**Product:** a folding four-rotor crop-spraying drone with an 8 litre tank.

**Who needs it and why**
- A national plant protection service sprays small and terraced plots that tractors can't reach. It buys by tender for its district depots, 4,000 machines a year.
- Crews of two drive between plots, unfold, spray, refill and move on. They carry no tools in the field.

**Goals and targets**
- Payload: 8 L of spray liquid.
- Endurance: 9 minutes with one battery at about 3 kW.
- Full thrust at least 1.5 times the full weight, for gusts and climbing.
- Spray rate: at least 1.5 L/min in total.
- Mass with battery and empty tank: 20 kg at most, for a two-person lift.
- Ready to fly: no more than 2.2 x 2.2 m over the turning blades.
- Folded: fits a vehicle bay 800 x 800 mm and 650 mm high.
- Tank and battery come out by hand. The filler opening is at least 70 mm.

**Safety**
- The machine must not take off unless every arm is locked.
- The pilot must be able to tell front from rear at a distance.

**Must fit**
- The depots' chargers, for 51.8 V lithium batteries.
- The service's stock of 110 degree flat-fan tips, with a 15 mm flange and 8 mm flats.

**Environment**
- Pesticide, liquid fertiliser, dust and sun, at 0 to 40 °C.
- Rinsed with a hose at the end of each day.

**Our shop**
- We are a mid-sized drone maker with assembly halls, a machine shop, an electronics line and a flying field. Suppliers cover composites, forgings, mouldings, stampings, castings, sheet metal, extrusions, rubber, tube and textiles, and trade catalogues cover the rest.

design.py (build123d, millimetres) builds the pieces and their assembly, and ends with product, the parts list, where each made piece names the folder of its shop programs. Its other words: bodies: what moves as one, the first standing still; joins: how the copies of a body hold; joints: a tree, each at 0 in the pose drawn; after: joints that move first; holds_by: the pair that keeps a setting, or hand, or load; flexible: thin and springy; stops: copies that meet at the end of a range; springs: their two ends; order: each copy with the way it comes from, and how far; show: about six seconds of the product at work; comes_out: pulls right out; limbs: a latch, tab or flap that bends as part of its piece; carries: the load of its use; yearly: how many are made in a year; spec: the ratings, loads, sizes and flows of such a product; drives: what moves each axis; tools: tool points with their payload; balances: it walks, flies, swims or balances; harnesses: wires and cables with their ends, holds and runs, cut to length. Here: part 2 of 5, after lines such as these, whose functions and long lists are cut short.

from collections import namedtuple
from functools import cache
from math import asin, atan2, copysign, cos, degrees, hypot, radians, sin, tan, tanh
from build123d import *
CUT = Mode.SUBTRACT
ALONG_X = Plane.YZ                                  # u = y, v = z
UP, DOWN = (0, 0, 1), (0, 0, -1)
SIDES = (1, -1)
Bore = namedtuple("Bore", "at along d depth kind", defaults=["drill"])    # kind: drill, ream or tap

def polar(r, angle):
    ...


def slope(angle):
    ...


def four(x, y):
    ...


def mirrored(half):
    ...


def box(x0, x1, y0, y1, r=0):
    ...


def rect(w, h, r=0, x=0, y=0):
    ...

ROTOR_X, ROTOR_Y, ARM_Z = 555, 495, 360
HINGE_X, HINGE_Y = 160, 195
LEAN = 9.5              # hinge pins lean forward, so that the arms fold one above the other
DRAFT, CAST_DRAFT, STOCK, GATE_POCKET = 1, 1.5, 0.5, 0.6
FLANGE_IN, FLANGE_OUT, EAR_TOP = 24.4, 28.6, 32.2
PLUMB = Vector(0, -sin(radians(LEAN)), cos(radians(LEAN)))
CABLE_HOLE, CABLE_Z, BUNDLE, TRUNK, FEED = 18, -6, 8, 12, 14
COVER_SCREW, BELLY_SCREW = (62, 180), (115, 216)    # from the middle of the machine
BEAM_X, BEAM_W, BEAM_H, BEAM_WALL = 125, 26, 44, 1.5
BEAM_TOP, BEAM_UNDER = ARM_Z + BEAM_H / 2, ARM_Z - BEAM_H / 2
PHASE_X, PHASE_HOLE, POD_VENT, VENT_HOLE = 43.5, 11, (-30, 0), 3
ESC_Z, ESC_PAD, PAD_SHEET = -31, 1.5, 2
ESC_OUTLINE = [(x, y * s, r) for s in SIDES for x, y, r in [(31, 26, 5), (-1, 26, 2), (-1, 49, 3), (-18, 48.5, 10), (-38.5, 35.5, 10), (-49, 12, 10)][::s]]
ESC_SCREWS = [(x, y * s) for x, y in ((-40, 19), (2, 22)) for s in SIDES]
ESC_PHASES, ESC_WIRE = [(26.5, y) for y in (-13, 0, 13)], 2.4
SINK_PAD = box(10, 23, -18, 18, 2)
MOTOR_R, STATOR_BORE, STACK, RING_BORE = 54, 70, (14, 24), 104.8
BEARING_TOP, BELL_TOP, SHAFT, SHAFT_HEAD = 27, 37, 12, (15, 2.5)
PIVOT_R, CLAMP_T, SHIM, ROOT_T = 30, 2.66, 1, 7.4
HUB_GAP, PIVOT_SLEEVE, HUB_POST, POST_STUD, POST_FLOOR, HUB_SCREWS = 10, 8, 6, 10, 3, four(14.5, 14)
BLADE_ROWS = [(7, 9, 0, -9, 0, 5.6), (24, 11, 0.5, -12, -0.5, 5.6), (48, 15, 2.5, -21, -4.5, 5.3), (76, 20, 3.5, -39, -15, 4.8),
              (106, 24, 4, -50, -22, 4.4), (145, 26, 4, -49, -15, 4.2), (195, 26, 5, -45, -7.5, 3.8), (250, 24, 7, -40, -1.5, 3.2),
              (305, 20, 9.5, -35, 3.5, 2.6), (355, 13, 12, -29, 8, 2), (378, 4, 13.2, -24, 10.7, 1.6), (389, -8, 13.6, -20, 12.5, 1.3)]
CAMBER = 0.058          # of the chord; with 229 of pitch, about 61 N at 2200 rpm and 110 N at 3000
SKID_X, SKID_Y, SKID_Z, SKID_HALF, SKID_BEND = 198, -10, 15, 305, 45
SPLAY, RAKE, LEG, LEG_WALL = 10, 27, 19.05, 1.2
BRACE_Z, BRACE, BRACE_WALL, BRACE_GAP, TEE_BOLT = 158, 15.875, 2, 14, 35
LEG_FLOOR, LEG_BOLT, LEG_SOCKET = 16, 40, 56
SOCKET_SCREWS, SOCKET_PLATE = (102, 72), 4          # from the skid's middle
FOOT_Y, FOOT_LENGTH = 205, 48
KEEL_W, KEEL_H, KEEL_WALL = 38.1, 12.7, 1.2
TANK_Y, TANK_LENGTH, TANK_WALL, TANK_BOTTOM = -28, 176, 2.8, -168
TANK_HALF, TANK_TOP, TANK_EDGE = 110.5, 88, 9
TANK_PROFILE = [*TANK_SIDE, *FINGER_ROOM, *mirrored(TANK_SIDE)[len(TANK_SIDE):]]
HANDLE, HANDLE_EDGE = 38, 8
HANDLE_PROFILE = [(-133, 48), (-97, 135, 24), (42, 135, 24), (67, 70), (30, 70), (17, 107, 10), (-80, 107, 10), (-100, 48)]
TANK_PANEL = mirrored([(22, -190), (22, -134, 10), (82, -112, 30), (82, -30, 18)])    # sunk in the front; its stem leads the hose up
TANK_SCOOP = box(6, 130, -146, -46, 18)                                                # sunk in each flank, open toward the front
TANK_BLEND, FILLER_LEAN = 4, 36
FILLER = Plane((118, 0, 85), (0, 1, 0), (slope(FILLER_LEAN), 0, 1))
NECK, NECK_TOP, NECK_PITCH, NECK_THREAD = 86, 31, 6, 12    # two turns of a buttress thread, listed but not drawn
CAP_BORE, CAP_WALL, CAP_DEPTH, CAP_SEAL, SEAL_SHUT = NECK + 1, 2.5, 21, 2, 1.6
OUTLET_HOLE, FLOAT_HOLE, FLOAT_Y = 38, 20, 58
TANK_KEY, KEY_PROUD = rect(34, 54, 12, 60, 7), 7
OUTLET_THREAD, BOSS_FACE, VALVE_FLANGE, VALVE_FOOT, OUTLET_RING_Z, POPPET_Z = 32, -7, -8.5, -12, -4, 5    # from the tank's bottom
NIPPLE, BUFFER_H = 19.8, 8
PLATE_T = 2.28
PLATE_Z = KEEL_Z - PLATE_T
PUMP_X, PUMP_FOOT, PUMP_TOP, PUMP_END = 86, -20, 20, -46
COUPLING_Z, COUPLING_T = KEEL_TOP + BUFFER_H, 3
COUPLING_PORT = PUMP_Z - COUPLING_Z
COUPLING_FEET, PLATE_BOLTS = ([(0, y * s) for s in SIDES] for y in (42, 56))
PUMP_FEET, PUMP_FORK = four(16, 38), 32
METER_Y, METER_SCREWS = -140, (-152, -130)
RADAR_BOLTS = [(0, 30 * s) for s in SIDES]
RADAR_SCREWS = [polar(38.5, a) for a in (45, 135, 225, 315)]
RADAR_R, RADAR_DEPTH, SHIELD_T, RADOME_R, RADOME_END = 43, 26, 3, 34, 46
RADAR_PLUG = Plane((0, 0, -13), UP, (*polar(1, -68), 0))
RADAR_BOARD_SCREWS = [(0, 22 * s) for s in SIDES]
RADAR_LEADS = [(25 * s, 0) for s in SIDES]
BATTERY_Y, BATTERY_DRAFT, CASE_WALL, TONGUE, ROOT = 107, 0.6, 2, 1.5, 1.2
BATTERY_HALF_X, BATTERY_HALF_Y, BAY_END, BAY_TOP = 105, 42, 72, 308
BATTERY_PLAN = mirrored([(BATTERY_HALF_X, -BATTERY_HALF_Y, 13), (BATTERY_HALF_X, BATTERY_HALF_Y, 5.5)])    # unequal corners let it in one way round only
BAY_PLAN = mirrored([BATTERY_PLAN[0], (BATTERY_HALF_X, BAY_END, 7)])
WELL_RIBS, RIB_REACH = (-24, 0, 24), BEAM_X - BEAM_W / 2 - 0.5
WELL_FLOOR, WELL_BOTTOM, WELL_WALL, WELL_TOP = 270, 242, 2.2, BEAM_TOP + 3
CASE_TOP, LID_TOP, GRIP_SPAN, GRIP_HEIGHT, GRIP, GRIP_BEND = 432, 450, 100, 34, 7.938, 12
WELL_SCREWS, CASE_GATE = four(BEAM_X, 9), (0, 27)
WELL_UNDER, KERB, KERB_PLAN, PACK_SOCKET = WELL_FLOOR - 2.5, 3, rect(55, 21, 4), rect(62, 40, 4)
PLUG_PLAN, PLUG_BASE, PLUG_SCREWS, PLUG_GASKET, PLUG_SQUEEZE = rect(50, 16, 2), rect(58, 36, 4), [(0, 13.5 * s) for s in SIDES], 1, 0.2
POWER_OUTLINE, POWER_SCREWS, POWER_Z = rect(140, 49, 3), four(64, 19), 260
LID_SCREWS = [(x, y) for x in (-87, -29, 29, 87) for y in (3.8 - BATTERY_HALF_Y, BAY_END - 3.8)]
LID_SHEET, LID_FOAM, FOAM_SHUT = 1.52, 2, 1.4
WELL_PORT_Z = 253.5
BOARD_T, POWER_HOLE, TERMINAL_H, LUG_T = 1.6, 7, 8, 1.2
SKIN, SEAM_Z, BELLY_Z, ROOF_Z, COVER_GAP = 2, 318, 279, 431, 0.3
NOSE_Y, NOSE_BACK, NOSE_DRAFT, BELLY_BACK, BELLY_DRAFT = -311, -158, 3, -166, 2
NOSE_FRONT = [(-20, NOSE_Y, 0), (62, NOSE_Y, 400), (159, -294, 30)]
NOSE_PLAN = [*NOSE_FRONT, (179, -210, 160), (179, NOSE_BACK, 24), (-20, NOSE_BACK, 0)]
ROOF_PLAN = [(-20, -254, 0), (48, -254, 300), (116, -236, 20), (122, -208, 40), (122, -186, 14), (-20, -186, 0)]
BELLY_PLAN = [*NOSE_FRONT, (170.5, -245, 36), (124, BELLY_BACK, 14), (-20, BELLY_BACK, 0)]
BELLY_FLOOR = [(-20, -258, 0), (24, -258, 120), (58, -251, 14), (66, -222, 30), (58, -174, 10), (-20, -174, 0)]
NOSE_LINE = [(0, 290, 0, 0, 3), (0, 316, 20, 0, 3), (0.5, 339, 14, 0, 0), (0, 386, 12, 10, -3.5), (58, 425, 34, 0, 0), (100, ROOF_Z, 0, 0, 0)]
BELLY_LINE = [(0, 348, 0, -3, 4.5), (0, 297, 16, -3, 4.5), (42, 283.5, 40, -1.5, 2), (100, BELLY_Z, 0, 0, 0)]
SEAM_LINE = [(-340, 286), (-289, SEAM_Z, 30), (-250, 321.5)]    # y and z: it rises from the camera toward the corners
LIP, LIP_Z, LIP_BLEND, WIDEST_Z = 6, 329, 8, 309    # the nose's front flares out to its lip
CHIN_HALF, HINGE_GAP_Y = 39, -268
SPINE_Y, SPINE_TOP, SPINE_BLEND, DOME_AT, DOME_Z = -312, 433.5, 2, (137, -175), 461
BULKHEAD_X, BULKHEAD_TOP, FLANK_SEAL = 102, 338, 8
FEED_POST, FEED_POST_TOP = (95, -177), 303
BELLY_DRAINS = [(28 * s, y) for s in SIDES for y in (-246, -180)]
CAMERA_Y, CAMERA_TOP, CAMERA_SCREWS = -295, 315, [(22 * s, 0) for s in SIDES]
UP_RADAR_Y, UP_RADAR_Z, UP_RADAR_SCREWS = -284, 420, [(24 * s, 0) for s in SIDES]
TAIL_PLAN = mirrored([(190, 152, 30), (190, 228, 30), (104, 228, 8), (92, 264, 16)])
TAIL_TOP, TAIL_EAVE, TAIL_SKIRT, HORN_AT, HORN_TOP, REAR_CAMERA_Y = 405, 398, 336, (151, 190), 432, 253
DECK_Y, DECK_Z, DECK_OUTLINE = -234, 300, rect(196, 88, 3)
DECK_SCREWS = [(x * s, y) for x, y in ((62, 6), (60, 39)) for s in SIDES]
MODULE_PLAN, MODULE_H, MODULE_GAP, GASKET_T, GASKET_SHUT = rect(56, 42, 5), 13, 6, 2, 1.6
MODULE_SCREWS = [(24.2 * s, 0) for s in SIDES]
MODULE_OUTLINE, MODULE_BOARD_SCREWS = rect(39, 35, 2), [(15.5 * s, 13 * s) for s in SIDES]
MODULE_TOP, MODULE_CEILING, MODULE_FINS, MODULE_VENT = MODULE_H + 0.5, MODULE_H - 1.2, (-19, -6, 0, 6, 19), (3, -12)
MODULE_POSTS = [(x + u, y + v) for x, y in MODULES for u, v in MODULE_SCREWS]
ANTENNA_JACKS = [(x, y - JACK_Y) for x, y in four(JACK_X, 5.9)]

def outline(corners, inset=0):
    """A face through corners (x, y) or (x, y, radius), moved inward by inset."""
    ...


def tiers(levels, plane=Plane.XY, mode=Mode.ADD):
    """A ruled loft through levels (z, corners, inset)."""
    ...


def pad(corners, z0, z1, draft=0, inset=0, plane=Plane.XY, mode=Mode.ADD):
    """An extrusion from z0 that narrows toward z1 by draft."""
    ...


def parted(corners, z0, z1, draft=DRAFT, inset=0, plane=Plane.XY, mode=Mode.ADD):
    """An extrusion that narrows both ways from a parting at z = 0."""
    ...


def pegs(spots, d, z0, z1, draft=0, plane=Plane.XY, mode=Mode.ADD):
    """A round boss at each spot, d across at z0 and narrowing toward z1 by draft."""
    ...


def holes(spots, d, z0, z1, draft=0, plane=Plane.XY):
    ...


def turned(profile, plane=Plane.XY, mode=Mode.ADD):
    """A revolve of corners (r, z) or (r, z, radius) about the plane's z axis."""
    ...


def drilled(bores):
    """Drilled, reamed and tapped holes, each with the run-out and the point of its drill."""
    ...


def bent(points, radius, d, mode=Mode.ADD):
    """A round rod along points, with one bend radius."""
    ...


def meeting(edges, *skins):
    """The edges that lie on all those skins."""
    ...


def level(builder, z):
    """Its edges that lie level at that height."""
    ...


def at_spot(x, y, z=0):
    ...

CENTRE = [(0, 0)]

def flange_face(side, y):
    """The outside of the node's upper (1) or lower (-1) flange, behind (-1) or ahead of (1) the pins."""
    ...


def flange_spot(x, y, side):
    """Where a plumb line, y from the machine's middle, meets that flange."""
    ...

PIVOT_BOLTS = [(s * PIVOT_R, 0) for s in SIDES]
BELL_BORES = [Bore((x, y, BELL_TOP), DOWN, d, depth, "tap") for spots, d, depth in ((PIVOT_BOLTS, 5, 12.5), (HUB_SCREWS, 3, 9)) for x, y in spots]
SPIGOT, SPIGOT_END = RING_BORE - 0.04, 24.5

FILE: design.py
def make_bell(raw=False):
    with BuildPart() as bell:
        turned([(5.2, BEARING_TOP), (8, BEARING_TOP), (8.2, 30), (10.5, 30), (10.8, 34, 1), (45, 34, 2), (50, 30.5, 2), (50.3, SPIGOT_END),
                (52.8, SPIGOT_END), (52.9, BEARING_TOP - STOCK), (MOTOR_R, BEARING_TOP - STOCK), (MOTOR_R - 0.2, 32.5, 2), (46, BELL_TOP + STOCK), (5.6, BELL_TOP + STOCK)])
        pegs(PIVOT_BOLTS, 11.5, 35, 26.5, 3)
        pegs(HUB_SCREWS, 7, 35, 30, 3)
        holes(PIVOT_BOLTS, 3.9, 26.5, BELL_TOP - 1.5, 3)
        for angle in range(30, 360, 60):
            pad([(25, -6, 3), (42, -12, 3), (42, 12, 3), (25, 6, 3)], 33.9, BELL_TOP + 1, -3, plane=Plane.XY.rotated((0, 0, angle)), mode=CUT)
        if not raw:
            holes(CENTRE, SHAFT, 20, 40)
            holes(CENTRE, 2 * MOTOR_R, BELL_TOP, 40)    # faced and left bare for the hub
            turned(box(SPIGOT / 2, 60, 20, BEARING_TOP), mode=CUT)
            drilled(BELL_BORES)
    return bell.part


JOURNAL, HUB_FIT, SHAFT_END = SHAFT - 0.01, SHAFT + 0.04, 0.4
SHAFT_BORE = Bore((0, 0, SHAFT_END), UP, 5, 11, "tap")


def make_motor_shaft():
    r, top = SHAFT_HEAD[0] / 2, BELL_TOP + SHAFT_HEAD[1]
    with BuildPart() as shaft:
        turned([(0, SHAFT_END), (JOURNAL / 2 - 0.4, SHAFT_END), (JOURNAL / 2, SHAFT_END + 0.4), (JOURNAL / 2, BEARING_TOP + 0.5),
                (HUB_FIT / 2, BEARING_TOP + 0.5), (HUB_FIT / 2, BELL_TOP), (r, BELL_TOP), (r, top), (0, top)])
        drilled([SHAFT_BORE])
    return shaft.part


CLAMP_PLAN = mirrored([(19, -20, 6), (PIVOT_R + 10, -8, 7), (PIVOT_R + 10, 8, 7), (19, 20, 6)])
CLAMP_HOLES = [(CENTRE, SHAFT_HEAD[0] + 0.2), (PIVOT_BOLTS, 5.3), (HUB_SCREWS, 3.4)]


def make_clamp_plate():
    """Four screwed posts, and two blade bolts through sleeves, clamp both plates solidly to the bell. The blades turn on the sleeves and stop at the posts."""
    with BuildPart() as plate:
        pad(CLAMP_PLAN, 0, CLAMP_T)
        for spots, d in CLAMP_HOLES:
            holes(spots, d, 0, CLAMP_T)
    return plate.part


AEROFOIL = [(0, 0, 0), (0.05, 0.5, 0.23), (0.16, 0.86, 0.64), (0.34, 1, 0.98), (0.65, 0.72, 0.83), (1, 0, 0)]    # along the chord, thickness, camber


def mean_line(row, hand):
    x, y0, z0, y1, z1, _ = row
    rise = CAMBER * (y0 - y1) * min(max((x - 24) / 82, 0), 1)
    return [Vector(x, hand * (y0 + (y1 - y0) * t), z0 + (z1 - z0) * t + rise * bow) for t, _, bow in AEROFOIL]


def aerofoil(row, hand):
    """A cambered section with a narrow land at each edge."""
    land = 0.9
    upper, lower = ([p + Vector(0, 0, s * (land + (row[-1] - land) * h) / 2) for p, (_, h, _) in zip(mean_line(row, hand), AEROFOIL)] for s in SIDES)
    steps = [t ** 0.75 for t, _, _ in AEROFOIL]
    return Face(Wire([Edge.make_spline(upper, parameters=steps), Edge.make_line(upper[-1], lower[-1]),
                      Edge.make_spline(lower, parameters=steps), Edge.make_line(lower[0], upper[0])]))


def blade(hand):
    with BuildPart() as part:
        loft([aerofoil(row, hand) for row in BLADE_ROWS])
        turned([(0, -ROOT_T / 2), (13, -ROOT_T / 2, 0.6), (13.04, 0.3), (13, ROOT_T / 2, 0.6), (0, ROOT_T / 2)], Plane.XY.rotated((0, 0, 180)))
        holes(CENTRE, PIVOT_SLEEVE + 0.2, -ROOT_T, ROOT_T)
        for s in SIDES:    # pockets keep the root's walls even
            holes([polar(9, a) for a in range(0, 360, 45)], 4, s * ROOT_T / 2, s * 1.8, 2)
    return part.part


def make_ccw_blade():
    return blade(1)


def make_cw_blade():
    return blade(-1)


# Landing gear
def skid_plane(sx):
    return Plane((sx * SKID_X, SKID_Y, SKID_Z), (0, sx, 0), (sx * cos(radians(SPLAY)), 0, sin(radians(SPLAY))))


def leg_point(z, end=1, back=0):
    """The leg's axis in the skid's own plane, back from where it passes height z."""
    v = (z - SKID_Z) / cos(radians(SPLAY)) - back * cos(radians(RAKE))
    return Vector(end * (SKID_HALF - v * slope(RAKE)), v, 0)


def leg_axis(sx, sy, z):
    """A point of a leg and its upward direction, in the product."""
    here, below = (skid_plane(sx).from_local_coords(leg_point(z, sx * sy, back)) for back in (0, 1))
    return here, here - below


def socket_frame(sx, sy):
    top, up = leg_axis(sx, sy, BEAM_UNDER)
    return Plane(top, skid_plane(sx).z_dir, up)


def tee_frame(sx, sy):
    """x along the brace, z along both bolts."""
    middle, up = leg_axis(sx, sy, BRACE_Z)
    return Plane(middle, (-sx, 0, 0), Vector(-sx, 0, 0).cross(up))


def seen_from(plane, way):
    return plane.to_local_coords(plane.origin + Vector(way))


BRACE_X, BRACE_Y = leg_axis(1, 1, BRACE_Z)[0].X, leg_point(BRACE_Z).X
TEE_LEG = Plane((0, 0, 0), UP, seen_from(tee_frame(1, 1), leg_axis(1, 1, BRACE_Z)[1]))
SKID_PATH = [leg_point(BEAM_UNDER, -1, LEG_FLOOR), Vector(-SKID_HALF, 0, 0), Vector(SKID_HALF, 0, 0), leg_point(BEAM_UNDER, 1, LEG_FLOOR)]


def cross_bore(middle, way, d, across):
    return Bore(Vector(middle) - Vector(way) * across / 2, way, d, across + 1)


SKID_BORES = [bore for s in SIDES for bore in (cross_bore(leg_point(BEAM_UNDER, s, LEG_BOLT), UP, 4.2, LEG),
                                               cross_bore(leg_point(BRACE_Z, s), seen_from(skid_plane(1), tee_frame(1, s).z_dir), 4.2, LEG))]


def make_skid():
    with BuildPart() as skid:
        bent(SKID_PATH, SKID_BEND, LEG)
        bent(SKID_PATH, SKID_BEND, LEG - 2 * LEG_WALL, CUT)
        drilled(SKID_BORES)
    return skid.part


def beam_underside(hand):
    """The beam's underside as a leg socket sees it, with x and y as in the product."""
    frame = socket_frame(1, hand)
    return Plane(frame.to_local_coords(Vector(0, SKID_Y, BEAM_UNDER)), seen_from(frame, (1, 0, 0)), seen_from(frame, UP))


def socket_bores(hand):
    under = beam_underside(hand)
    return [Bore((0, 0, -LEG_SOCKET), UP, 19.1, LEG_SOCKET - LEG_FLOOR, "ream"), cross_bore((0, 0, -LEG_BOLT), (1, 0, 0), 4.2, 27),
            *[Bore(under.from_local_coords((BEAM_X, hand * y, 0)), -under.z_dir, 5.5, SOCKET_PLATE + 1) for y in SOCKET_SCREWS]]


def leg_socket(hand, raw=False):
    under = beam_underside(hand)
    plan = [(x, hand * y, 5) for x, y in ((114, 63), (137, 63), (154, 128), (140, 141), (114, 141))]
    with BuildPart() as room:
        pegs(CENTRE, 18, -LEG_SOCKET, 10, CAST_DRAFT)
        split(bisect_by=under.offset(-SOCKET_PLATE - 1), keep=Keep.BOTTOM)
    with BuildPart() as socket:
        pegs(CENTRE, 26.6, 12, -LEG_SOCKET, DRAFT)
        pad(rect(28, 10, 1), 12, -LEG_SOCKET + 6, DRAFT)    # flats for the bolt
        split(bisect_by=under, keep=Keep.BOTTOM)
        loft([under * outline(plan), Pos(0, 0, -SOCKET_PLATE / under.z_dir.Z) * (under * outline(plan, 0.3))], ruled=True)
        edge = under.from_local_coords((0, hand * 141.5, 0))
        split(bisect_by=Plane(edge, z_dir=under.z_dir + under.y_dir * hand * 0.25), keep=Keep.BOTTOM)    # clears the node
        add(room.part, mode=CUT)
        if not raw:
            drilled(socket_bores(hand))
    return socket.part


def make_leg_socket_a(raw=False):
    return leg_socket(1, raw)


def make_leg_socket_b(raw=False):
    return leg_socket(-1, raw)


TEE_HALF, TEE_GAP, TEE_END = 13, 0.3, 45.7


def tee_beds(mode=Mode.ADD):
    pegs(CENTRE, LEG, -30, 30, plane=TEE_LEG, mode=mode)
    pegs(CENTRE, BRACE, 0, 60, plane=ALONG_X, mode=mode)


def tee_shell(side):
    """Half of the clamp that ties a brace to a leg."""
    bolts = [(0, 0), (TEE_BOLT, 0)]
    with BuildPart() as shell:
        turned([(0, -19), (12.3, -18.7, 1), (12.3, 18.7, 1), (0, 19)], TEE_LEG)
        turned([(0, 0), (10.8, 0), (10.8, TEE_END, 1), (0, TEE_END + 0.2)], ALONG_X)
        pegs(bolts, 10.5, 0, side * TEE_HALF, 2)
        pad(rect(120, 80), side * TEE_GAP, -side * 20, mode=CUT)
        tee_beds(CUT)
        holes(bolts, 4.3, 0, side * TEE_HALF, -DRAFT)
    return shell.part


def make_tee_clamp():
    return tee_shell(1)


def make_tee_back():
    return tee_shell(-1)


BRACE_HALF = BRACE_X - BRACE_GAP
BRACE_BORES = [cross_bore((0, 0, 0), UP, 5.3, BRACE), *[cross_bore((s * (BRACE_X - TEE_BOLT), 0, 0), tee_frame(1, 1).z_dir, 4.2, BRACE) for s in SIDES]]


def make_brace():
    with BuildPart() as brace:
        turned(box(BRACE / 2 - BRACE_WALL, BRACE / 2, -BRACE_HALF, BRACE_HALF), ALONG_X)
        drilled(BRACE_BORES)
    return brace.part


def make_foot():
    r, end = LEG / 2 - 0.15, FOOT_LENGTH / 2
    with BuildPart() as foot:
        turned([(r, -end), (12, -end, 1), (SKID_Z, 8 - end, 6), (SKID_Z, end - 8, 6), (12, end, 1), (r, end)])
    return foot.part


KEEL_HALF = BRACE_Y + 12
KEEL_BORES = [Bore((0, y, KEEL_H), DOWN, d, KEEL_H + 1) for y, d in (
    *[(s * BRACE_Y, 5.3) for s in SIDES], *[(TANK_Y + y - SKID_Y, 5.3) for _, y in RADAR_BOLTS], *[(y - SKID_Y, 4.3) for y in METER_SCREWS],
    *[(TANK_Y + y - SKID_Y, 4.3) for _, y in COUPLING_FEET + PLATE_BOLTS])]


def keel_section():
    """A flat box; two webs beside the bolts bear their clamping force."""
    side, top = KEEL_W / 2 - KEEL_WALL, KEEL_H / 2 - KEEL_WALL
    rooms = [box(x0, x1, -top, top, 0.5) for x0, x1 in ((-side, -3 - KEEL_WALL), (-3, 3), (3 + KEEL_WALL, side))]
    return Face(outline(rect(KEEL_W, KEEL_H, 1.5)).outer_wire(), [outline(room).outer_wire() for room in rooms])


def make_keel():
    with BuildPart() as keel:
        extrude(Pos(0, 0, KEEL_H / 2) * (Plane.XZ * keel_section()), KEEL_HALF, both=True)
        drilled(KEEL_BORES)
    return keel.part


# Liquid system
PLATE_QUARTER = [(12, 64, 8), (36, 46, 10), (PUMP_X + 24, 46, 6), (PUMP_X + 24, PUMP_FORK, 6), (PUMP_X - PUMP_FORK, PUMP_FORK, 30)]
PLATE_PLAN = mirrored([*[(x, -y, r) for x, y, r in PLATE_QUARTER], *reversed(PLATE_QUARTER)])    # each pump's motor hangs in a fork
PLATE_FEET = [(s * (PUMP_X + x), y) for s in SIDES for x, y in PUMP_FEET]
PLATE_HOLES = [(x, y, d) for spots, d in ((RADAR_BOLTS, 5.5), (PLATE_FEET + PLATE_BOLTS, 4.5), (COUPLING_FEET, 8)) for x, y in spots]    # two screw heads locate it


def make_pump_plate():
    with BuildPart() as plate:
        pad(PLATE_PLAN, 0, PLATE_T)
        for x, y, d in PLATE_HOLES:
            holes([(x, y)], d, 0, PLATE_T)
    return plate.part


NIPPLE_TOP, BARB_END, LEVEL_POST, LEVEL_SEAT = BEAM_TOP + TANK_BOTTOM + POPPET_Z - COUPLING_Z, 25, (-13, FLOAT_Y), 12


def make_coupling():
    """The nipple that enters the tank's outlet: its pin lifts the valve, and a barb goes to each pump. It stands on two rubber buffers, and so follows the tank."""
    r, port = NIPPLE / 2, COUPLING_PORT
    with BuildPart() as nipple:
        pad([(7, -49, 5), (12.6, -12, 10), (12.6, 12, 10), (7, 48, 6), (-11, 66, 5), (-20, 58, 5), (-12.6, 30, 10), (-12.6, -12, 10), (-7, -49, 5)], 0, COUPLING_T, 2)
        pad(rect(2.4, 68), 0, 10, DRAFT)
        turned([(0, 0), (r + 0.6, 0), (r + 0.4, 14), (r + 0.07, 15), (r - 0.07, NIPPLE_TOP - 3), (r - 2, NIPPLE_TOP), (0, NIPPLE_TOP)])
        pegs([LEVEL_POST], 6.6, 0, LEVEL_SEAT, DRAFT)
        for s in SIDES:
            tiers([(z, box(s * 8, s * x, -y, y), 0) for z, x, y in ((0, 12.8, 5.9), (port, 13, 5.7))])
            turned([(0, 8), (4, 8), (4, 19), (4.6, 19), (3.8, BARB_END), (0, BARB_END)], Plane((0, 0, port), UP, (s, 0, 0)))
        holes(CENTRE, 14.2, NIPPLE_TOP, COUPLING_T, 0.6)
        for s in SIDES:
            holes([(0, port)], 5.2, s * BARB_END, s * 5, 0.6, ALONG_X)
        pegs(CENTRE, 4, 2, NIPPLE_TOP, 0.7)
        holes(COUPLING_FEET, 4.3, 0, COUPLING_T)
        holes([LEVEL_POST], 2.4, LEVEL_SEAT, 2.5, 0.5)
    return nipple.part


def dent(body, corners, plane, depth, wall):
    """A soft-edged hollow, depth deep under a plane of the tank's skin."""
    with BuildPart(mode=Mode.PRIVATE) as form:
        pad(corners, 3, -depth - wall, 45, -3 - 1.41 * wall, plane)
        fillet(form.faces().sort_by(Axis(plane.origin, plane.z_dir))[0].edges(), 4 + wall)
    flanks = form.part.shell()
    skin = body.part.shell()
    add(form.part, mode=CUT)
    fillet(meeting(body.edges(Select.LAST), skin, flanks), 6 - wall)


def tank_body(wall=0, neck_top=NECK_TOP):
    """One half, drafted from the parting, with handle and neck blended in; then its mirror image, and the relief."""
    half, grip = TANK_LENGTH / 2 - wall, HANDLE / 2 - wall
    with BuildPart() as body:
        tiers([(y, TANK_PROFILE, wall + y * slope(0.5)) for y in (-half, half)], Plane.XZ)
        fillet([e for e in body.edges() if abs(abs(e.center().Y) - half) < 0.01], TANK_EDGE - wall)
        skin = body.part.shell()
        with BuildPart() as tops:
            tiers([(y, HANDLE_PROFILE, wall + y * slope(2)) for y in (-grip, grip)], Plane.XZ)
            fillet([e for e in tops.edges() if abs(abs(e.center().Y) - grip) < 0.01 and e.bounding_box().max.Z > TANK_TOP], HANDLE_EDGE - wall)
            pegs(CENTRE, NECK - 2 * wall, -45, neck_top + wall, plane=FILLER)
        fillet(meeting(body.edges(), skin, Compound(tops.faces())), TANK_BLEND + wall)
        split(bisect_by=Plane.XZ)
        mirror(about=Plane.XZ)
        dent(body, TANK_PANEL, Plane.XZ.offset(TANK_LENGTH / 2), 9, wall)
        for s in SIDES:
            dent(body, [(-s * x, z, r) for x, z, r in TANK_SCOOP], Plane((s * TANK_HALF, 0, 0), (0, s, 0), (s, 0, 0)), 6, wall)
        pad(TANK_KEY, half - 1, half + KEY_PROUD, 30, 0.6 * wall, Plane.XZ)    # turned round, the tank stops with this boss on the battery well
        fillet(body.faces().sort_by(Axis.Y)[0].edges(), 6 - wall)
    return body.part


TANK_BORES = [Bore((0, 0, TANK_BOTTOM), UP, OUTLET_HOLE, 5), Bore((0, FLOAT_Y, TANK_BOTTOM), UP, FLOAT_HOLE, 5)]


def make_tank():
    outside, inside = tank_body(), tank_body(TANK_WALL)
    with BuildPart() as tank:
        add(outside)
        add(inside, mode=CUT)
        drilled(TANK_BORES)
    return tank.part


def make_tank_cap():
    """z = 0 under its crown."""
    r = CAP_BORE / 2 + CAP_WALL
    with BuildPart() as cap:
        turned([(0, -CAP_DEPTH), (r + 0.3, -CAP_DEPTH), (r - 0.1, CAP_WALL, 3), (0, CAP_WALL)])
        pegs([polar(r, a) for a in range(15, 360, 30)], 4.4, -CAP_DEPTH, -1, 2)
        holes(CENTRE, CAP_BORE, 0, -CAP_DEPTH, -0.55)
        holes(CENTRE, 8, 0, CAP_WALL)
    return cap.part


SEAL_RING = (CAP_BORE + 0.8, NECK - 12, CAP_SEAL)


def make_cap_seal():
    return ring(*SEAL_RING)


# Radar: z = 0 under the pump plate. Both faces of the shield go on with a bead of sealant, which isn't drawn
RADAR_STACK, RADAR_BEARINGS, RADAR_SHOULDER = (-19, -11), (-9, -29), -3.7    # 0.3 of end float above the upper bearing
SCAN_SEAT, RADAR_SEAT, SHIELD_SEAT, SHIELD_BORE = 40.05, 15.99, 15.95, (2, -3)
RADAR_BORES = [*[Bore((x, y, 0), DOWN, 5, 11.3, "tap") for x, y in RADAR_BOLTS], *[Bore((x, y, -RADAR_DEPTH), UP, 3, 8, "tap") for x, y in RADAR_SCREWS],
               Bore(RADAR_PLUG.from_local_coords((0, 0, RADAR_R)), -RADAR_PLUG.z_dir, 8, 9, "tap")]


def make_radar_housing(raw=False):
    with BuildPart() as housing:
        turned([(0, 0), (RADAR_R - 0.7, 0, 3), (RADAR_R, -RADAR_DEPTH), (RADAR_R - 2.6, -RADAR_DEPTH), (RADAR_R - 3.4, -2.5, 1), (23, -2.5, 1),
                (22.4, RADAR_STACK[0]), (19.6, RADAR_STACK[0]), (19.3, RADAR_STACK[1] - 0.3), (19, RADAR_STACK[1] - 0.3), (18.7, -2.5, 1),
                (10.6, -2.5, 1), (10.3, RADAR_BEARINGS[0]), (7.6, RADAR_BEARINGS[0]), (7.4, RADAR_SHOULDER - 0.3), (6.8, RADAR_SHOULDER - 0.3), (6.7, -2.5), (0, -2.5)])
        pegs(RADAR_BOLTS, 10.5, -1, -15.5, 2)
        pad(box(36.4, 41, -6.5, 6.5, 1), -2, -20, CAST_DRAFT, plane=Plane((0, 0, 0), RADAR_PLUG.z_dir, UP))
        pegs(RADAR_SCREWS, 7.4, -2, -RADAR_DEPTH, DRAFT)
        if not raw:
            holes(CENTRE, SCAN_SEAT, RADAR_STACK[0], RADAR_STACK[1])
            holes(CENTRE, RADAR_SEAT, RADAR_BEARINGS[0], RADAR_SHOULDER)    # N7 for a 688 bearing
            drilled(RADAR_BORES)
    return housing.part


def make_radar_shield(raw=False):
    """Carries the lower bearing and the radar's fixed board; z = 0 on the housing's rim."""
    mouth, floor = SHIELD_BORE
    with BuildPart() as shield:
        turned([(6.8, -5), (10.4, -5), (10.5, -SHIELD_T), (RADAR_R - 0.1, -SHIELD_T), (RADAR_R, 0), (10.5, 0), (10.4, mouth), (7.6, mouth), (7.5, floor + 0.3),
                (6.85, floor + 0.3)])
        pegs([polar(RADAR_R - 4.25, a) for a in (10, 110, 190, 290)], 3, 0, 2, 5)    # pilots
        pegs(RADAR_BOARD_SCREWS, 6.4, -1, -9, DRAFT)
        holes(RADAR_BOARD_SCREWS, 2.4, -9, 0, 0.5)
        holes(RADAR_SCREWS, 3.4, -SHIELD_T, 0)
        holes(RADAR_LEADS, 14, -SHIELD_T, 0, -DRAFT)
        if not raw:
            holes(CENTRE, SHIELD_SEAT, mouth, floor)    # for a 688 bearing, which the shaft's shoulder keeps in
    return shield.part


RADAR_SHAFT = [(3.7, -4), (3.988, -4.3), (3.988, -9), (5, -9), (5, -10), (8.2, -10), (8.485, -10.3), (8.485, -19), (9.4, -19), (9.4, -21), (5, -21), (5, -24),
               (3.988, -24), (3.988, -29.5), (3.98, -30), (3.98, -49.7), (3.7, -50)]    # it slides into bearings, rotor and antenna with retaining compound, so no force crosses the balls


def make_radar_shaft():
    with BuildPart() as shaft:
        turned([(0, RADAR_SHAFT[0][1]), *RADAR_SHAFT, (0, RADAR_SHAFT[-1][1])])
    return shaft.part


RADOME_TOP = PLATE_Z - RADAR_DEPTH - SHIELD_T


def make_radome():
    end = RADOME_END - RADOME_TOP
    with BuildPart() as radome:
        turned([(0, end), (RADOME_R - 0.5, end, 4), (RADOME_R + 0.7, -2.5, 0.6), (RADAR_R - 0.12, -2.5), (RADAR_R - 0.1, 0), (RADOME_R - 1.3, 0, 1),
                (RADOME_R - 2.5, end + SKIN, 2), (0, end + SKIN)])
        holes(RADAR_SCREWS, 3.4, -2.5, 0)
    return radome.part


# Battery
def battery_form(z0, z1, inset=0, mode=Mode.ADD, plan=BATTERY_PLAN, edge=0):
    """The battery case's taper between two heights, with a round edge at the first."""
    with BuildPart(mode=Mode.PRIVATE) as form:
        tiers([(z, plan, inset + (CASE_TOP - z) * slope(BATTERY_DRAFT)) for z in (z0, z1)])
        if edge:
            fillet(level(form, z0), edge)
    add(form.part, mode=mode)


def well_wall(half, z):
    """The outside of the well, where the battery's plan reaches half from its middle."""
    return half + WELL_PLAY + WELL_WALL - (CASE_TOP - z) * slope(BATTERY_DRAFT)


WELL_PLAY = 0.3
WELL_RIM = BATTERY_HALF_X - well_wall(BATTERY_HALF_X, WELL_BOTTOM)
WELL_FLANGE = box(-BEAM_X - BEAM_W / 2, BEAM_X + BEAM_W / 2, TANK_Y + TANK_LENGTH / 2 + 0.8 - BATTERY_Y, BATTERY_HALF_Y + 3.6, 6)    # its front edge is the tank's rear stop
WELL_PORTS = [Plane((well_wall(BATTERY_HALF_X, WELL_PORT_Z), 0, WELL_PORT_Z), UP, (1, 0, 0)), Plane((-45, well_wall(BAY_END, WELL_PORT_Z), WELL_PORT_Z), UP, (0, 1, 0))]
WELL_BORES = [*[Bore(port.origin, -port.z_dir, CABLE_HOLE, 3) for port in WELL_PORTS],
              *[Bore((x, y, WELL_FLOOR + 3.4), (-copysign(1, x), 0, 0), 6, 3) for x, y in four(well_wall(BATTERY_HALF_X, WELL_FLOOR), 12)]]    # drains


def bay_roof(wall=0, mode=CUT):
    """All that lies over the cable bay's roof, which sheds water to the rear."""
    pad(rect(400, 400), -wall, 200, plane=Plane((0, BAY_END, BAY_TOP), (1, 0, 0), (0, slope(4), 1)), mode=mode)


def bay_flutes(mode=Mode.ADD):
    """They core the lid's long rear bosses from outside."""
    for x, _ in LID_SCREWS[1::2]:
        pad(box(x - 1.6, x + 1.6, WELL_BOTTOM + 11, BAY_TOP - 5, 1), -BAY_END - 2, 5 - BAY_END, 2, plane=Plane.XZ, mode=mode)


def well_room():
    """The shut room under the battery's floor, and the cable bay that rises behind it."""
    def taper(z0, z1, plan):
        tiers([(z, plan, 1.4 + (z - WELL_BOTTOM) * slope(0.5)) for z in (z0, z1)])

    with BuildPart(mode=Mode.PRIVATE) as bay:
        taper(WELL_BOTTOM - 1, BAY_TOP + 5, mirrored([(BATTERY_HALF_X, BATTERY_HALF_Y - 0.8, 3.6), BAY_PLAN[1]]))
        bay_roof(WELL_WALL)
        fillet(bay.faces().sort_by(Axis.Z)[-1].edges(), ROOT)
    with BuildPart(mode=Mode.PRIVATE) as room:
        taper(WELL_BOTTOM - 1, WELL_UNDER, BAY_PLAN)
        fillet(level(room, WELL_UNDER), ROOT)
        add(bay.part)
    return room.part


def make_battery_well(raw=False):
    """Divides the frame behind the tank and guides the battery. Its floor drains outward, away from the kerb round the plug; the power board lies in the shut room below."""
    outside = -WELL_PLAY - WELL_WALL
    with BuildPart() as bay:
        battery_form(WELL_BOTTOM, BAY_TOP + 12, outside, plan=BAY_PLAN)
        bay_roof()
        fillet(bay.faces().sort_by(Axis.Z)[-1].edges(), ROOT + WELL_WALL)
    room = well_room()
    with BuildPart() as well:
        battery_form(WELL_BOTTOM, BEAM_TOP, outside)
        wall = well.part.shell()
        for s in SIDES:
            for y in WELL_RIBS:
                pad(box(s * 100, s * RIB_REACH, y - 2.1, y + 2.1), BEAM_TOP, WELL_FLOOR + 8, 0.5)
        fillet([e for e in meeting(well.edges(), wall) if 90 < e.bounding_box().size.Z < 120], 0.8)
        pad(WELL_FLANGE, BEAM_TOP, WELL_TOP, 2)
        pad(BATTERY_PLAN, BEAM_TOP, BEAM_TOP - 2 * ROOT, 35, outside + (CASE_TOP - BEAM_TOP) * slope(BATTERY_DRAFT) - ROOT)
        add(bay.part)
        root = well_wall(BATTERY_HALF_Y, BAY_TOP), BAY_TOP + (BAY_END - BATTERY_HALF_Y) * slope(4)
        pad([(root[0] + u, root[1] + v, r) for u, v, r in ((-1, -1, 0), (3, -1, 0), (3, -0.5, 0), (0.1, 0, 2), (-0.2, 3, 0), (-1, 3, 0))], -98, 98, plane=ALONG_X)
        battery_form(WELL_FLOOR, WELL_TOP, -WELL_PLAY, CUT, edge=ROOT)
        pad(BATTERY_PLAN, WELL_TOP - 1.5, WELL_TOP, -40, 0.25, mode=CUT)
        add(room, mode=CUT)
        pad(KERB_PLAN, WELL_FLOOR - 1, WELL_FLOOR + KERB, 2)
        fillet([e for e in level(well, WELL_FLOOR) if abs((e @ 0.5).X) < 30 and abs((e @ 0.5).Y) < 12], ROOT)
        holes([CASE_GATE], 10, WELL_FLOOR, WELL_FLOOR - GATE_POCKET, 45)    # room for the mark of the case's sprue
        pegs(PLUG_SCREWS, 6.8, WELL_FLOOR - 1, WELL_FLOOR + 7.5, 2)
        holes(PLUG_SCREWS, 2.4, WELL_UNDER, WELL_FLOOR + 5.8, 0.5)
        pad(PLUG_PLAN, WELL_UNDER, WELL_FLOOR + KERB, -DRAFT, -0.3, mode=CUT)
        pegs(POWER_SCREWS, 6.6, WELL_UNDER + 1, POWER_Z, DRAFT)
        holes(POWER_SCREWS, 2.4, POWER_Z, WELL_UNDER + 1, 0.5)
        for x, y in LID_SCREWS:
            out = copysign(1, y)
            boss = [(x + u, y + v * out, r) for u, v, r in mirrored([(2.9, -2.9, 2.8), (2.9, 2.2, 1.6), (5.4, 2.6, 0), (5.4, 3.2, 0)])]
            pad(boss, WELL_BOTTOM, WELL_UNDER + 1 if y < 0 else BAY_TOP - 1.6, -0.5)
        bay_flutes(CUT)
        holes(LID_SCREWS, 2.4, WELL_BOTTOM, WELL_BOTTOM + 9, 0.5)
        holes(WELL_SCREWS, 4.5, BEAM_TOP, WELL_TOP)
        if not raw:
            drilled(WELL_BORES)
    return well.part


WELL_LID_PLAN = [(x - copysign(1, x) * WELL_RIM, y - copysign(1, y) * WELL_RIM, r - WELL_RIM) for x, y, r in BAY_PLAN]
WELL_GASKET_WINDOW, SCREW_HOLE = box(6 - BATTERY_HALF_X, BATTERY_HALF_X - 6, 9 - BATTERY_HALF_Y, BAY_END - 9, 3), 3.2


def make_well_lid():
    with BuildPart() as lid:
        pad(WELL_LID_PLAN, 0, LID_SHEET)
        holes(LID_SCREWS, SCREW_HOLE, 0, LID_SHEET)
    return lid.part


def flat_gasket(plan, window, screws, thickness):
    with BuildPart() as gasket:
        pad(plan, 0, thickness)
        pad(window, 0, thickness, mode=CUT)
        holes(screws, SCREW_HOLE, 0, thickness)
    return gasket.part


def make_well_gasket():
    return flat_gasket(WELL_LID_PLAN, WELL_GASKET_WINDOW, LID_SCREWS, LID_FOAM)


def make_plug_gasket():
    return flat_gasket(PLUG_BASE, PLUG_PLAN, PLUG_SCREWS, PLUG_GASKET)


def make_battery_case():
    with BuildPart() as case:
        battery_form(WELL_FLOOR, CASE_TOP, edge=CASE_WALL + ROOT)
        pad(BATTERY_PLAN, CASE_TOP, CASE_TOP + TONGUE, 2, CASE_WALL / 2)
        pad(BATTERY_PLAN, CASE_TOP, CASE_TOP + TONGUE, -BATTERY_DRAFT, CASE_WALL, mode=CUT)
        battery_form(WELL_FLOOR + CASE_WALL, CASE_TOP, CASE_WALL, CUT, edge=ROOT)
        pad(PACK_SOCKET, WELL_FLOOR, WELL_FLOOR + CASE_WALL, inset=-0.2, mode=CUT)
    return case.part


BUTTON_X = 70


def make_battery_lid():
    with BuildPart() as lid:
        pad(BATTERY_PLAN, CASE_TOP, LID_TOP, DRAFT)
        fillet(level(lid, LID_TOP), 3)
        pad(BATTERY_PLAN, CASE_TOP, LID_TOP - 3, DRAFT, CASE_WALL, mode=CUT)
        pad(BATTERY_PLAN, CASE_TOP, CASE_TOP + TONGUE + 0.2, 2, CASE_WALL / 2 - 0.05, mode=CUT)
        for x in (s * GRIP_SPAN / 2 + u for s in SIDES for u in (-8, 8)):    # ribs at both sides of the grip's screws
            pad(rect(2, 2 * BATTERY_HALF_Y - 2.6, x=x), LID_TOP - 2, CASE_TOP + 2.5, 0.6)
        holes([(s * GRIP_SPAN / 2, 0) for s in SIDES], 4.4, LID_TOP - 3, LID_TOP)
        holes([(BUTTON_X, 0)], 12.4, LID_TOP - 3, LID_TOP)
    return lid.part


GRIP_PATH = [(-GRIP_SPAN / 2, 0, 0), (-GRIP_SPAN / 2, 0, GRIP_HEIGHT), (GRIP_SPAN / 2, 0, GRIP_HEIGHT), (GRIP_SPAN / 2, 0, 0)]
GRIP_BORES = [Bore((s * GRIP_SPAN / 2, 0, 0), UP, 4, 11, "tap") for s in SIDES]


def make_battery_grip():
    with BuildPart() as grip:
        bent(GRIP_PATH, GRIP_BEND, GRIP)
        drilled(GRIP_BORES)
    return grip.part


CATCH_X, CATCH_END, CATCH_H, CATCH_FOOT = BATTERY_HALF_X + 1, BEAM_X + 7, LID_TOP - WELL_TOP + 0.5, 3.2
CATCH_BARB, CATCH_SWING, CATCH_RISE = 7, 10, 20    # the barb reaches past the round edge of the lid onto its flat top
CATCH_SCREWS = [spot for spot in WELL_SCREWS if spot[0] > 0]


def make_battery_catch():
    """A spring finger whose barb lies over the battery's lid: one hand presses it back while the other lifts."""
    root = CATCH_FOOT + CATCH_RISE    # stiff up to here
    finger = [(5.4, CATCH_FOOT, 2), (5.4, root), (2.8, root, 2), (2.4, CATCH_H + 2.6, 2), (3.6 - CATCH_BARB, CATCH_H + 2.6, 0.6), (2.7, CATCH_H + 13), (0.6, CATCH_H + 14),
              (-CATCH_BARB, CATCH_H + 1), (-CATCH_BARB, CATCH_H), (0, CATCH_H, 1), (0, 0)]
    section = [(CATCH_END, 0), (CATCH_END, CATCH_FOOT), *[(CATCH_X + x, *rest) for x, *rest in finger]]
    with BuildPart() as catch:
        parted(section, -15, 15, 0.5, plane=Plane.XZ)
        holes(CATCH_SCREWS, 4.4, -1, 4)
    return catch.part


# Covers
@cache
def hull(side, wall=0):
    """The nose (1) or the belly (-1): one half is lofted through even rows along its side line, and mirrored."""
    widest, flat, line, draft, knee = (NOSE_PLAN, ROOF_PLAN, NOSE_LINE, NOSE_DRAFT, 2) if side > 0 else (BELLY_PLAN, BELLY_FLOOR, BELLY_LINE, BELLY_DRAFT, 6)
    run, count = 56, 30

    def row(share, z):
        a, b = next(pair for pair in zip(line, line[1:]) if (pair[1][1] - z) * side > -0.001)
        pitch, roll = (slope(u + (v - u) * (z - a[1]) / (b[1] - a[1])) for u, v in zip(a[3:], b[3:]))
        inset = (z - WIDEST_Z) * side * slope(draft) * (1 - share) + wall * (1 - share ** 2)
        plane = Plane((0, NOSE_Y, z - side * wall * (1 - (1 - share) ** knee)), (1, 0, roll), (-roll, -pitch, 1))
        plan = [[u + (v - u) * share for u, v in zip(*pair)] for pair in zip(widest, flat)]
        for corner in plan[:len(NOSE_FRONT)] if side > 0 else ():
            corner[1] += LIP * (1 + tanh((z - LIP_Z) / LIP_BLEND)) / 2
        spots = [plane.to_local_coords(Vector(x, y, plane.origin.Z + x * roll + (y - NOSE_Y) * pitch)) for x, y, _ in plan]
        return plane * outline([(p.X, p.Y, corner[2]) for p, corner in zip(spots, plan)], inset)

    with BuildLine() as path:
        FilletPolyline(*[(c[0] * run / 100, c[1]) for c in line], radius=[c[2] for c in line[1:-1]])
    with BuildPart() as form:
        loft([row(p.X / run, p.Y) for p in sorted(path.wire().positions([k / count for k in range(count + 1)]), key=lambda p: side * p.Y)])
        split(bisect_by=ALONG_X)
        mirror(about=ALONG_X)
    return form.part

def nose_form(wall=0, mode=Mode.ADD):
    """The hull, its raised spine and the two antenna turrets."""
    with BuildPart(mode=Mode.PRIVATE) as spine:
        pad(box(-38, 38, SPINE_Y, -205, 9), SEAM_Z - 1 - wall, SPINE_TOP - wall, DRAFT, wall)
        fillet(level(spine, SPINE_TOP - wall), 6.5 - wall)
    with BuildPart(mode=Mode.PRIVATE) as blended:
        add([hull(1, wall), spine.part])
        fillet(meeting([e for e in blended.edges() if (e @ 0.5).Z > SEAM_Z], hull(1, wall).shell(), spine.part.shell()), SPINE_BLEND + wall / 2)
    add(blended.part, mode=mode)
    for s in SIDES:
        turned([(0, 380), (29.5 - wall, 380), (27.5 - wall, DOME_Z - wall, 7 - wall), (0, DOME_Z - wall)], at_spot(s * DOME_AT[0], DOME_AT[1]), mode)


def node_place(sy):
    return Plane((0, sy * HINGE_Y, ARM_Z), (-1, 0, 0), PLUMB * -sy).location


def cover_seat(x, y, side):
    """The face of a node on which a cover's screw well stands, above (1) or below (-1)."""
    sy = copysign(1, y)
    spot = flange_spot(-x, abs(y), -sy * side)
    face = Plane(node_place(sy) * flange_face(-sy * side, copysign(1, spot.Y)).location)
    return Plane((node_place(sy) * Pos(spot)).position, (1, 0, 0), face.z_dir)


WELL_SEAT = 3.4


def well_posts(spots, skin_z, side):
    """Posts from a cover's skin to the node."""
    with BuildPart() as posts:
        for x, y in spots:
            seat = cover_seat(x, y, side)
            pegs([(x, y)], 12.6, seat.origin.Z - 2 * side, skin_z - side, -DRAFT)
            holes(CENTRE, 16, 0, -5, plane=seat)
    return posts.part


def well_holes(spots, skin_z, side):
    """Hollows those posts, down to a flat seat for each screw."""
    for x, y in spots:
        z = cover_seat(x, y, side).origin.Z
        holes([(x, y)], 8.8, z + WELL_SEAT * side, skin_z + side, -DRAFT)
        holes([(x, y)], 4.5, z - 2 * side, z + (WELL_SEAT + 1) * side, -DRAFT)


def screw_wells(spots, skin_z, side):
    add(well_posts(spots, skin_z, side))
    well_holes(spots, skin_z, side)


NOSE_WELLS = [(s * COVER_SCREW[0], -COVER_SCREW[1]) for s in SIDES]
BELLY_WELLS = [*NOSE_WELLS, *[(s * BELLY_SCREW[0], -BELLY_SCREW[1]) for s in SIDES]]
TAIL_WELLS = [(s * COVER_SCREW[0], COVER_SCREW[1]) for s in SIDES]


def by_node(y, z):
    """A place in the front node's section, as y and z of the machine."""
    return tuple((node_place(-1) * Pos(0, y, z)).position)[1:]


def flange_line(side, gap, *places):
    return [by_node(y, side * (FLANGE_OUT - abs(y) * slope(DRAFT) + gap)) for y in places]


def under_seam():
    """All that lies under the covers' seam, which steps over the camera and runs on under the node."""
    with BuildPart() as room:
        pad([(-400, 200), (-400, SEAM_LINE[0][1]), *SEAM_LINE, *flange_line(-1, COVER_GAP, 45, 0, -110), (-80, 200)], -250, 250, plane=ALONG_X)
        pad(mirrored([(CHIN_HALF + 12, 270), (CHIN_HALF, SEAM_Z)]), 270, 400, plane=Plane.XZ)
    return room.part


def nose_openings(mode=Mode.ADD):
    """Room for the node and its latches. The skirt and the rear wall come down to the node's upper flange."""
    eave = flange_line(1, COVER_GAP, 45, 0, -110)
    front = (HINGE_GAP_Y, eave[0][1] + (HINGE_GAP_Y - eave[0][0]) * slope(LEAN), 4)
    pad([(HINGE_GAP_Y - 5, 300), front, *eave, (eave[-1][0], 300)], -250, 250, plane=ALONG_X, mode=mode)
    add(under_seam(), mode=mode)


def make_nose_cover():
    """Its rim, like the belly's, goes on over a formed bead of sealant, which isn't drawn"""
    posts = [(x, UP_RADAR_Y) for x, _ in UP_RADAR_SCREWS]
    with BuildPart() as wells:
        add(well_posts(NOSE_WELLS, ROOF_Z + 2, 1))
        add(hull(1, SKIN / 2), mode=Mode.INTERSECT)
    with BuildPart() as cover:
        nose_form()
        nose_form(SKIN, CUT)
        nose_openings(CUT)
        add(wells.part)
        well_holes(NOSE_WELLS, ROOF_Z, 1)
        pegs(posts, 6.4, SPINE_TOP - 1, UP_RADAR_Z, DRAFT)
        holes(posts, 2.4, UP_RADAR_Z, ROOF_Z - 1, 0.5)
        holes([(s * DOME_AT[0], DOME_AT[1]) for s in SIDES], 10.4, DOME_Z - SKIN, DOME_Z)
    return cover.part


# y and z of the machine. It stands about 0.7 into the nose and 0.5 into the belly's bulkhead
FLANK_PLAN = [(-303, 308.5), (-302.3, 324, 10), (-295.5, 337, 20), (-293, 382.5, 8), (-261.5, 422, 30), (-235, 429.7), (-186, 429.7), (-176, 421), (-170, 412.7),
              (-163.2, 407), (-162.7, 393.5),
              *[by_node(*spot) for spot in ((17, 28.1), (17, 24.9), (-35.5, 24.3), (-35.5, -24.3), (17, -24.9), (17, -29.2))], (-250, 321), (-289, 317.4, 30)]
ARM_WAY, REAR_ARM_WAY, LOCK_WAY, COAX_WAY = (-190, 362), (-185, 347), (-222, 356), (-226, 400)
FLANK_HOLES = [(ARM_WAY, BUNDLE + 1), (REAR_ARM_WAY, BUNDLE + 1), (LOCK_WAY, 4), (COAX_WAY, 4)]
FLANK_X = BULKHEAD_X + 1.2 - FLANK_SEAL / 2


def make_flank_seal():
    """Firm closed-cell foam that shuts the boards' bay off from an arm's hinge.
    A knife slit leads to each cable's hole, and sealant closes it; neither is drawn"""
    with BuildPart() as seal:
        pad(FLANK_PLAN, 0, FLANK_SEAL)
        for spot, d in FLANK_HOLES:
            holes([spot], d, 0, FLANK_SEAL)
    return seal.part


def make_nose_bezel():
    """The raised frame on the spine's front."""
    plan = rect(62, 90, 12)
    with BuildPart() as bezel:
        tiers([(0, plan, 0), (1.1, plan, 0.02), (4, plan, 1)])
        pad(rect(51, 72, 7, y=3.5), 0, 4, -14, mode=CUT)
    return bezel.part


def belly_form(wall=0):
    with BuildPart(mode=Mode.PRIVATE) as bay:    # the camera's
        pad(box(-34.5, 34.5, -330, CAMERA_Y + 12.5, 3), CAMERA_TOP + wall, 270, -DRAFT, -wall)
        fillet(level(bay, CAMERA_TOP + wall), 1 + wall)
    with BuildPart(mode=Mode.PRIVATE) as form:
        add(hull(-1, wall))
        add(bay.part, mode=CUT)
        fillet(meeting(form.edges(), hull(-1, wall).shell(), bay.part.shell()), 1.5 * SKIN - wall)
    add(form.part)


def belly_side():
    """All that lies under the belly's rim, which is lower at the rear corners, where the hoses cross it."""
    with BuildPart() as room:
        add(under_seam())
        for s in SIDES:
            pad(box(s * (BULKHEAD_X + 3), s * 240, -226, -100, 2), SEAM_Z + 1, 345, -6, mode=CUT)
    return room.part


BELLY_PORTS = [Plane((x, BELLY_BACK, z), (1, 0, 0), (0, 1, 0)) for x, z in ((FEED_POST[0] - FEED, FEED_POST_TOP + 8.2), (36, 305), (-39, 305))]    # feed, data, keel
BELLY_BORES = [Bore(port.origin, -port.z_dir, CABLE_HOLE, 3) for port in BELLY_PORTS]


def make_belly_cover(raw=False):
    """Its rear wall and two bulkheads shut the boards' bay under the node."""
    posts = [(x, DECK_Y + y) for x, y in DECK_SCREWS + MODULE_POSTS]
    with BuildPart() as room:
        belly_form(SKIN)
        for s in SIDES:
            pad(rect(1.3, 200, x=s * BULKHEAD_X, y=DECK_Y), BULKHEAD_TOP + 1, BELLY_Z, -0.5, mode=CUT)
        split(bisect_by=Plane.XY.offset(BULKHEAD_TOP), keep=Keep.BOTTOM)
        fillet([e for e in room.edges() if all(abs(abs((e @ t).X) - BULKHEAD_X) < 2 for t in (0, 1)) and (e @ 0.5).Z < BULKHEAD_TOP - 1], SKIN / 2)
        holes(posts, 6, DECK_Z, BELLY_Z, -DRAFT)
        holes([FEED_POST], 8.6, FEED_POST_TOP, BELLY_Z, -DRAFT)
        add(well_posts(BELLY_WELLS, BELLY_Z, -1), mode=CUT)
    with BuildPart() as cover:
        belly_form()
        add(room.part, mode=CUT)
        add(belly_side(), mode=Mode.INTERSECT)
        add(well_posts(BELLY_WELLS, DECK_Z, -1))
        well_holes(BELLY_WELLS, BELLY_Z, -1)
        holes(posts, 2.4, DECK_Z, DECK_Z - 15, 0.5)
        holes([FEED_POST], 3.5, FEED_POST_TOP, FEED_POST_TOP - 14, 0.5)
        holes(BELLY_DRAINS, 3, BELLY_Z - 1, BELLY_Z + 4, DRAFT)
        holes([(s * (BULKHEAD_X + 5), -198) for s in SIDES], 5, BELLY_Z, DECK_Z, DRAFT)
        holes([(x, CAMERA_Y) for x, _ in CAMERA_SCREWS], 3.4, CAMERA_TOP, SEAM_Z)
        holes([(0, CAMERA_Y)], 10, CAMERA_TOP, SEAM_Z)
        if not raw:
            drilled(BELLY_BORES)
    return cover.part


def tail_form(wall=0, mode=Mode.ADD):
    with BuildPart(mode=Mode.PRIVATE) as hood:
        tiers([(TAIL_SKIRT - bool(wall), TAIL_PLAN, wall - 1.5), (TAIL_TOP - wall, TAIL_PLAN, wall)])
        fillet(level(hood, TAIL_TOP - wall), 4 - wall)
        for s in SIDES:
            turned([(0, 400), (35 - 1.4 * wall, 400), (7 - 0.4 * wall, HORN_TOP - wall, 8 - wall), (0, HORN_TOP - wall)], at_spot(s * HORN_AT[0], HORN_AT[1]))
        fillet([e for e in level(hood, TAIL_TOP - wall) if e.is_closed], 4 + wall)
    add(hood.part, mode=mode)


def tail_openings(mode=Mode.ADD):
    """Room for the node and its hinges, and the camera's window."""
    pad([(100, 320), (246, 320), (240, TAIL_EAVE, 6), (100, TAIL_EAVE)], -240, 240, plane=ALONG_X, mode=mode)
    pad(rect(68, 26, y=REAR_CAMERA_Y + 8), TAIL_TOP - SKIN, 320, -4, mode=mode)


def make_tail_cover():
    with BuildPart() as cover:
        tail_form()
        tail_form(SKIN, CUT)
        tail_openings(CUT)
        screw_wells(TAIL_WELLS, TAIL_TOP, 1)
        fillet([e for e in level(cover, TAIL_TOP - SKIN) if e.is_closed and e.length < 50], SKIN / 2)
        holes([(x, REAR_CAMERA_Y) for x, _ in CAMERA_SCREWS], 3.4, TAIL_TOP - SKIN, TAIL_TOP)
    return cover.part


# Electronics
MODULE_SEAT = MODULE_GAP - GASKET_SHUT + BOARD_T
LID_BORES = [Bore((x, y, MODULE_SEAT), UP, 2.5, 4.1, "tap") for x, y in MODULE_BOARD_SCREWS]


def module_lid(jacks, raw):
    """A membrane over the small hole lets the air's pressure in and keeps water out."""
    with BuildPart() as lid:
        pad(MODULE_PLAN, 0, MODULE_TOP, 2)
        pad(MODULE_PLAN, 0, MODULE_CEILING, 2.5, 1.8, mode=CUT)
        pegs(MODULE_SCREWS, 6.8, MODULE_H - 1, 0, CAST_DRAFT)
        pegs(MODULE_BOARD_SCREWS, 6, MODULE_H - 1, MODULE_SEAT, 3)
        for x in MODULE_FINS:
            pad(rect(1.8, 34, 0.6, x), MODULE_H, MODULE_TOP + 3, 3)
        holes(MODULE_SCREWS, 3.5, 0, MODULE_TOP, DRAFT)
        holes([MODULE_VENT], VENT_HOLE, MODULE_CEILING, MODULE_TOP, 2)
        if jacks:
            holes(jacks, 6.6, MODULE_CEILING, MODULE_TOP, 2)
        if not raw:
            drilled(LID_BORES)
    return lid.part


def make_module_lid(raw=False):
    return module_lid([], raw)


def make_radio_lid(raw=False):
    return module_lid(ANTENNA_JACKS, raw)


GASKET_PLAN, GASKET_WINDOW = rect(57.8, 43.8, 5.9), rect(39, 35, 2)


def make_module_gasket():
    return flat_gasket(GASKET_PLAN, GASKET_WINDOW, MODULE_SCREWS, GASKET_T)


def make_thermal_pad():
    """Squeezed by a quarter. The silicone is ceramic-filled, 3 W/m K"""
    with BuildPart() as sheet:
        pad(SINK_PAD, 0, PAD_SHEET)
    return sheet.part


def bare_board(corners, *drills):
    with BuildPart() as board:
        pad(corners, 0, BOARD_T)
        for spots, d in drills:
            holes(spots, d, 0, BOARD_T)
    return board.part


def make_speed_controller():
    return bare_board(ESC_OUTLINE, (ESC_SCREWS, SCREW_HOLE), (CENTRE, 6.4), (ESC_PHASES, ESC_WIRE))
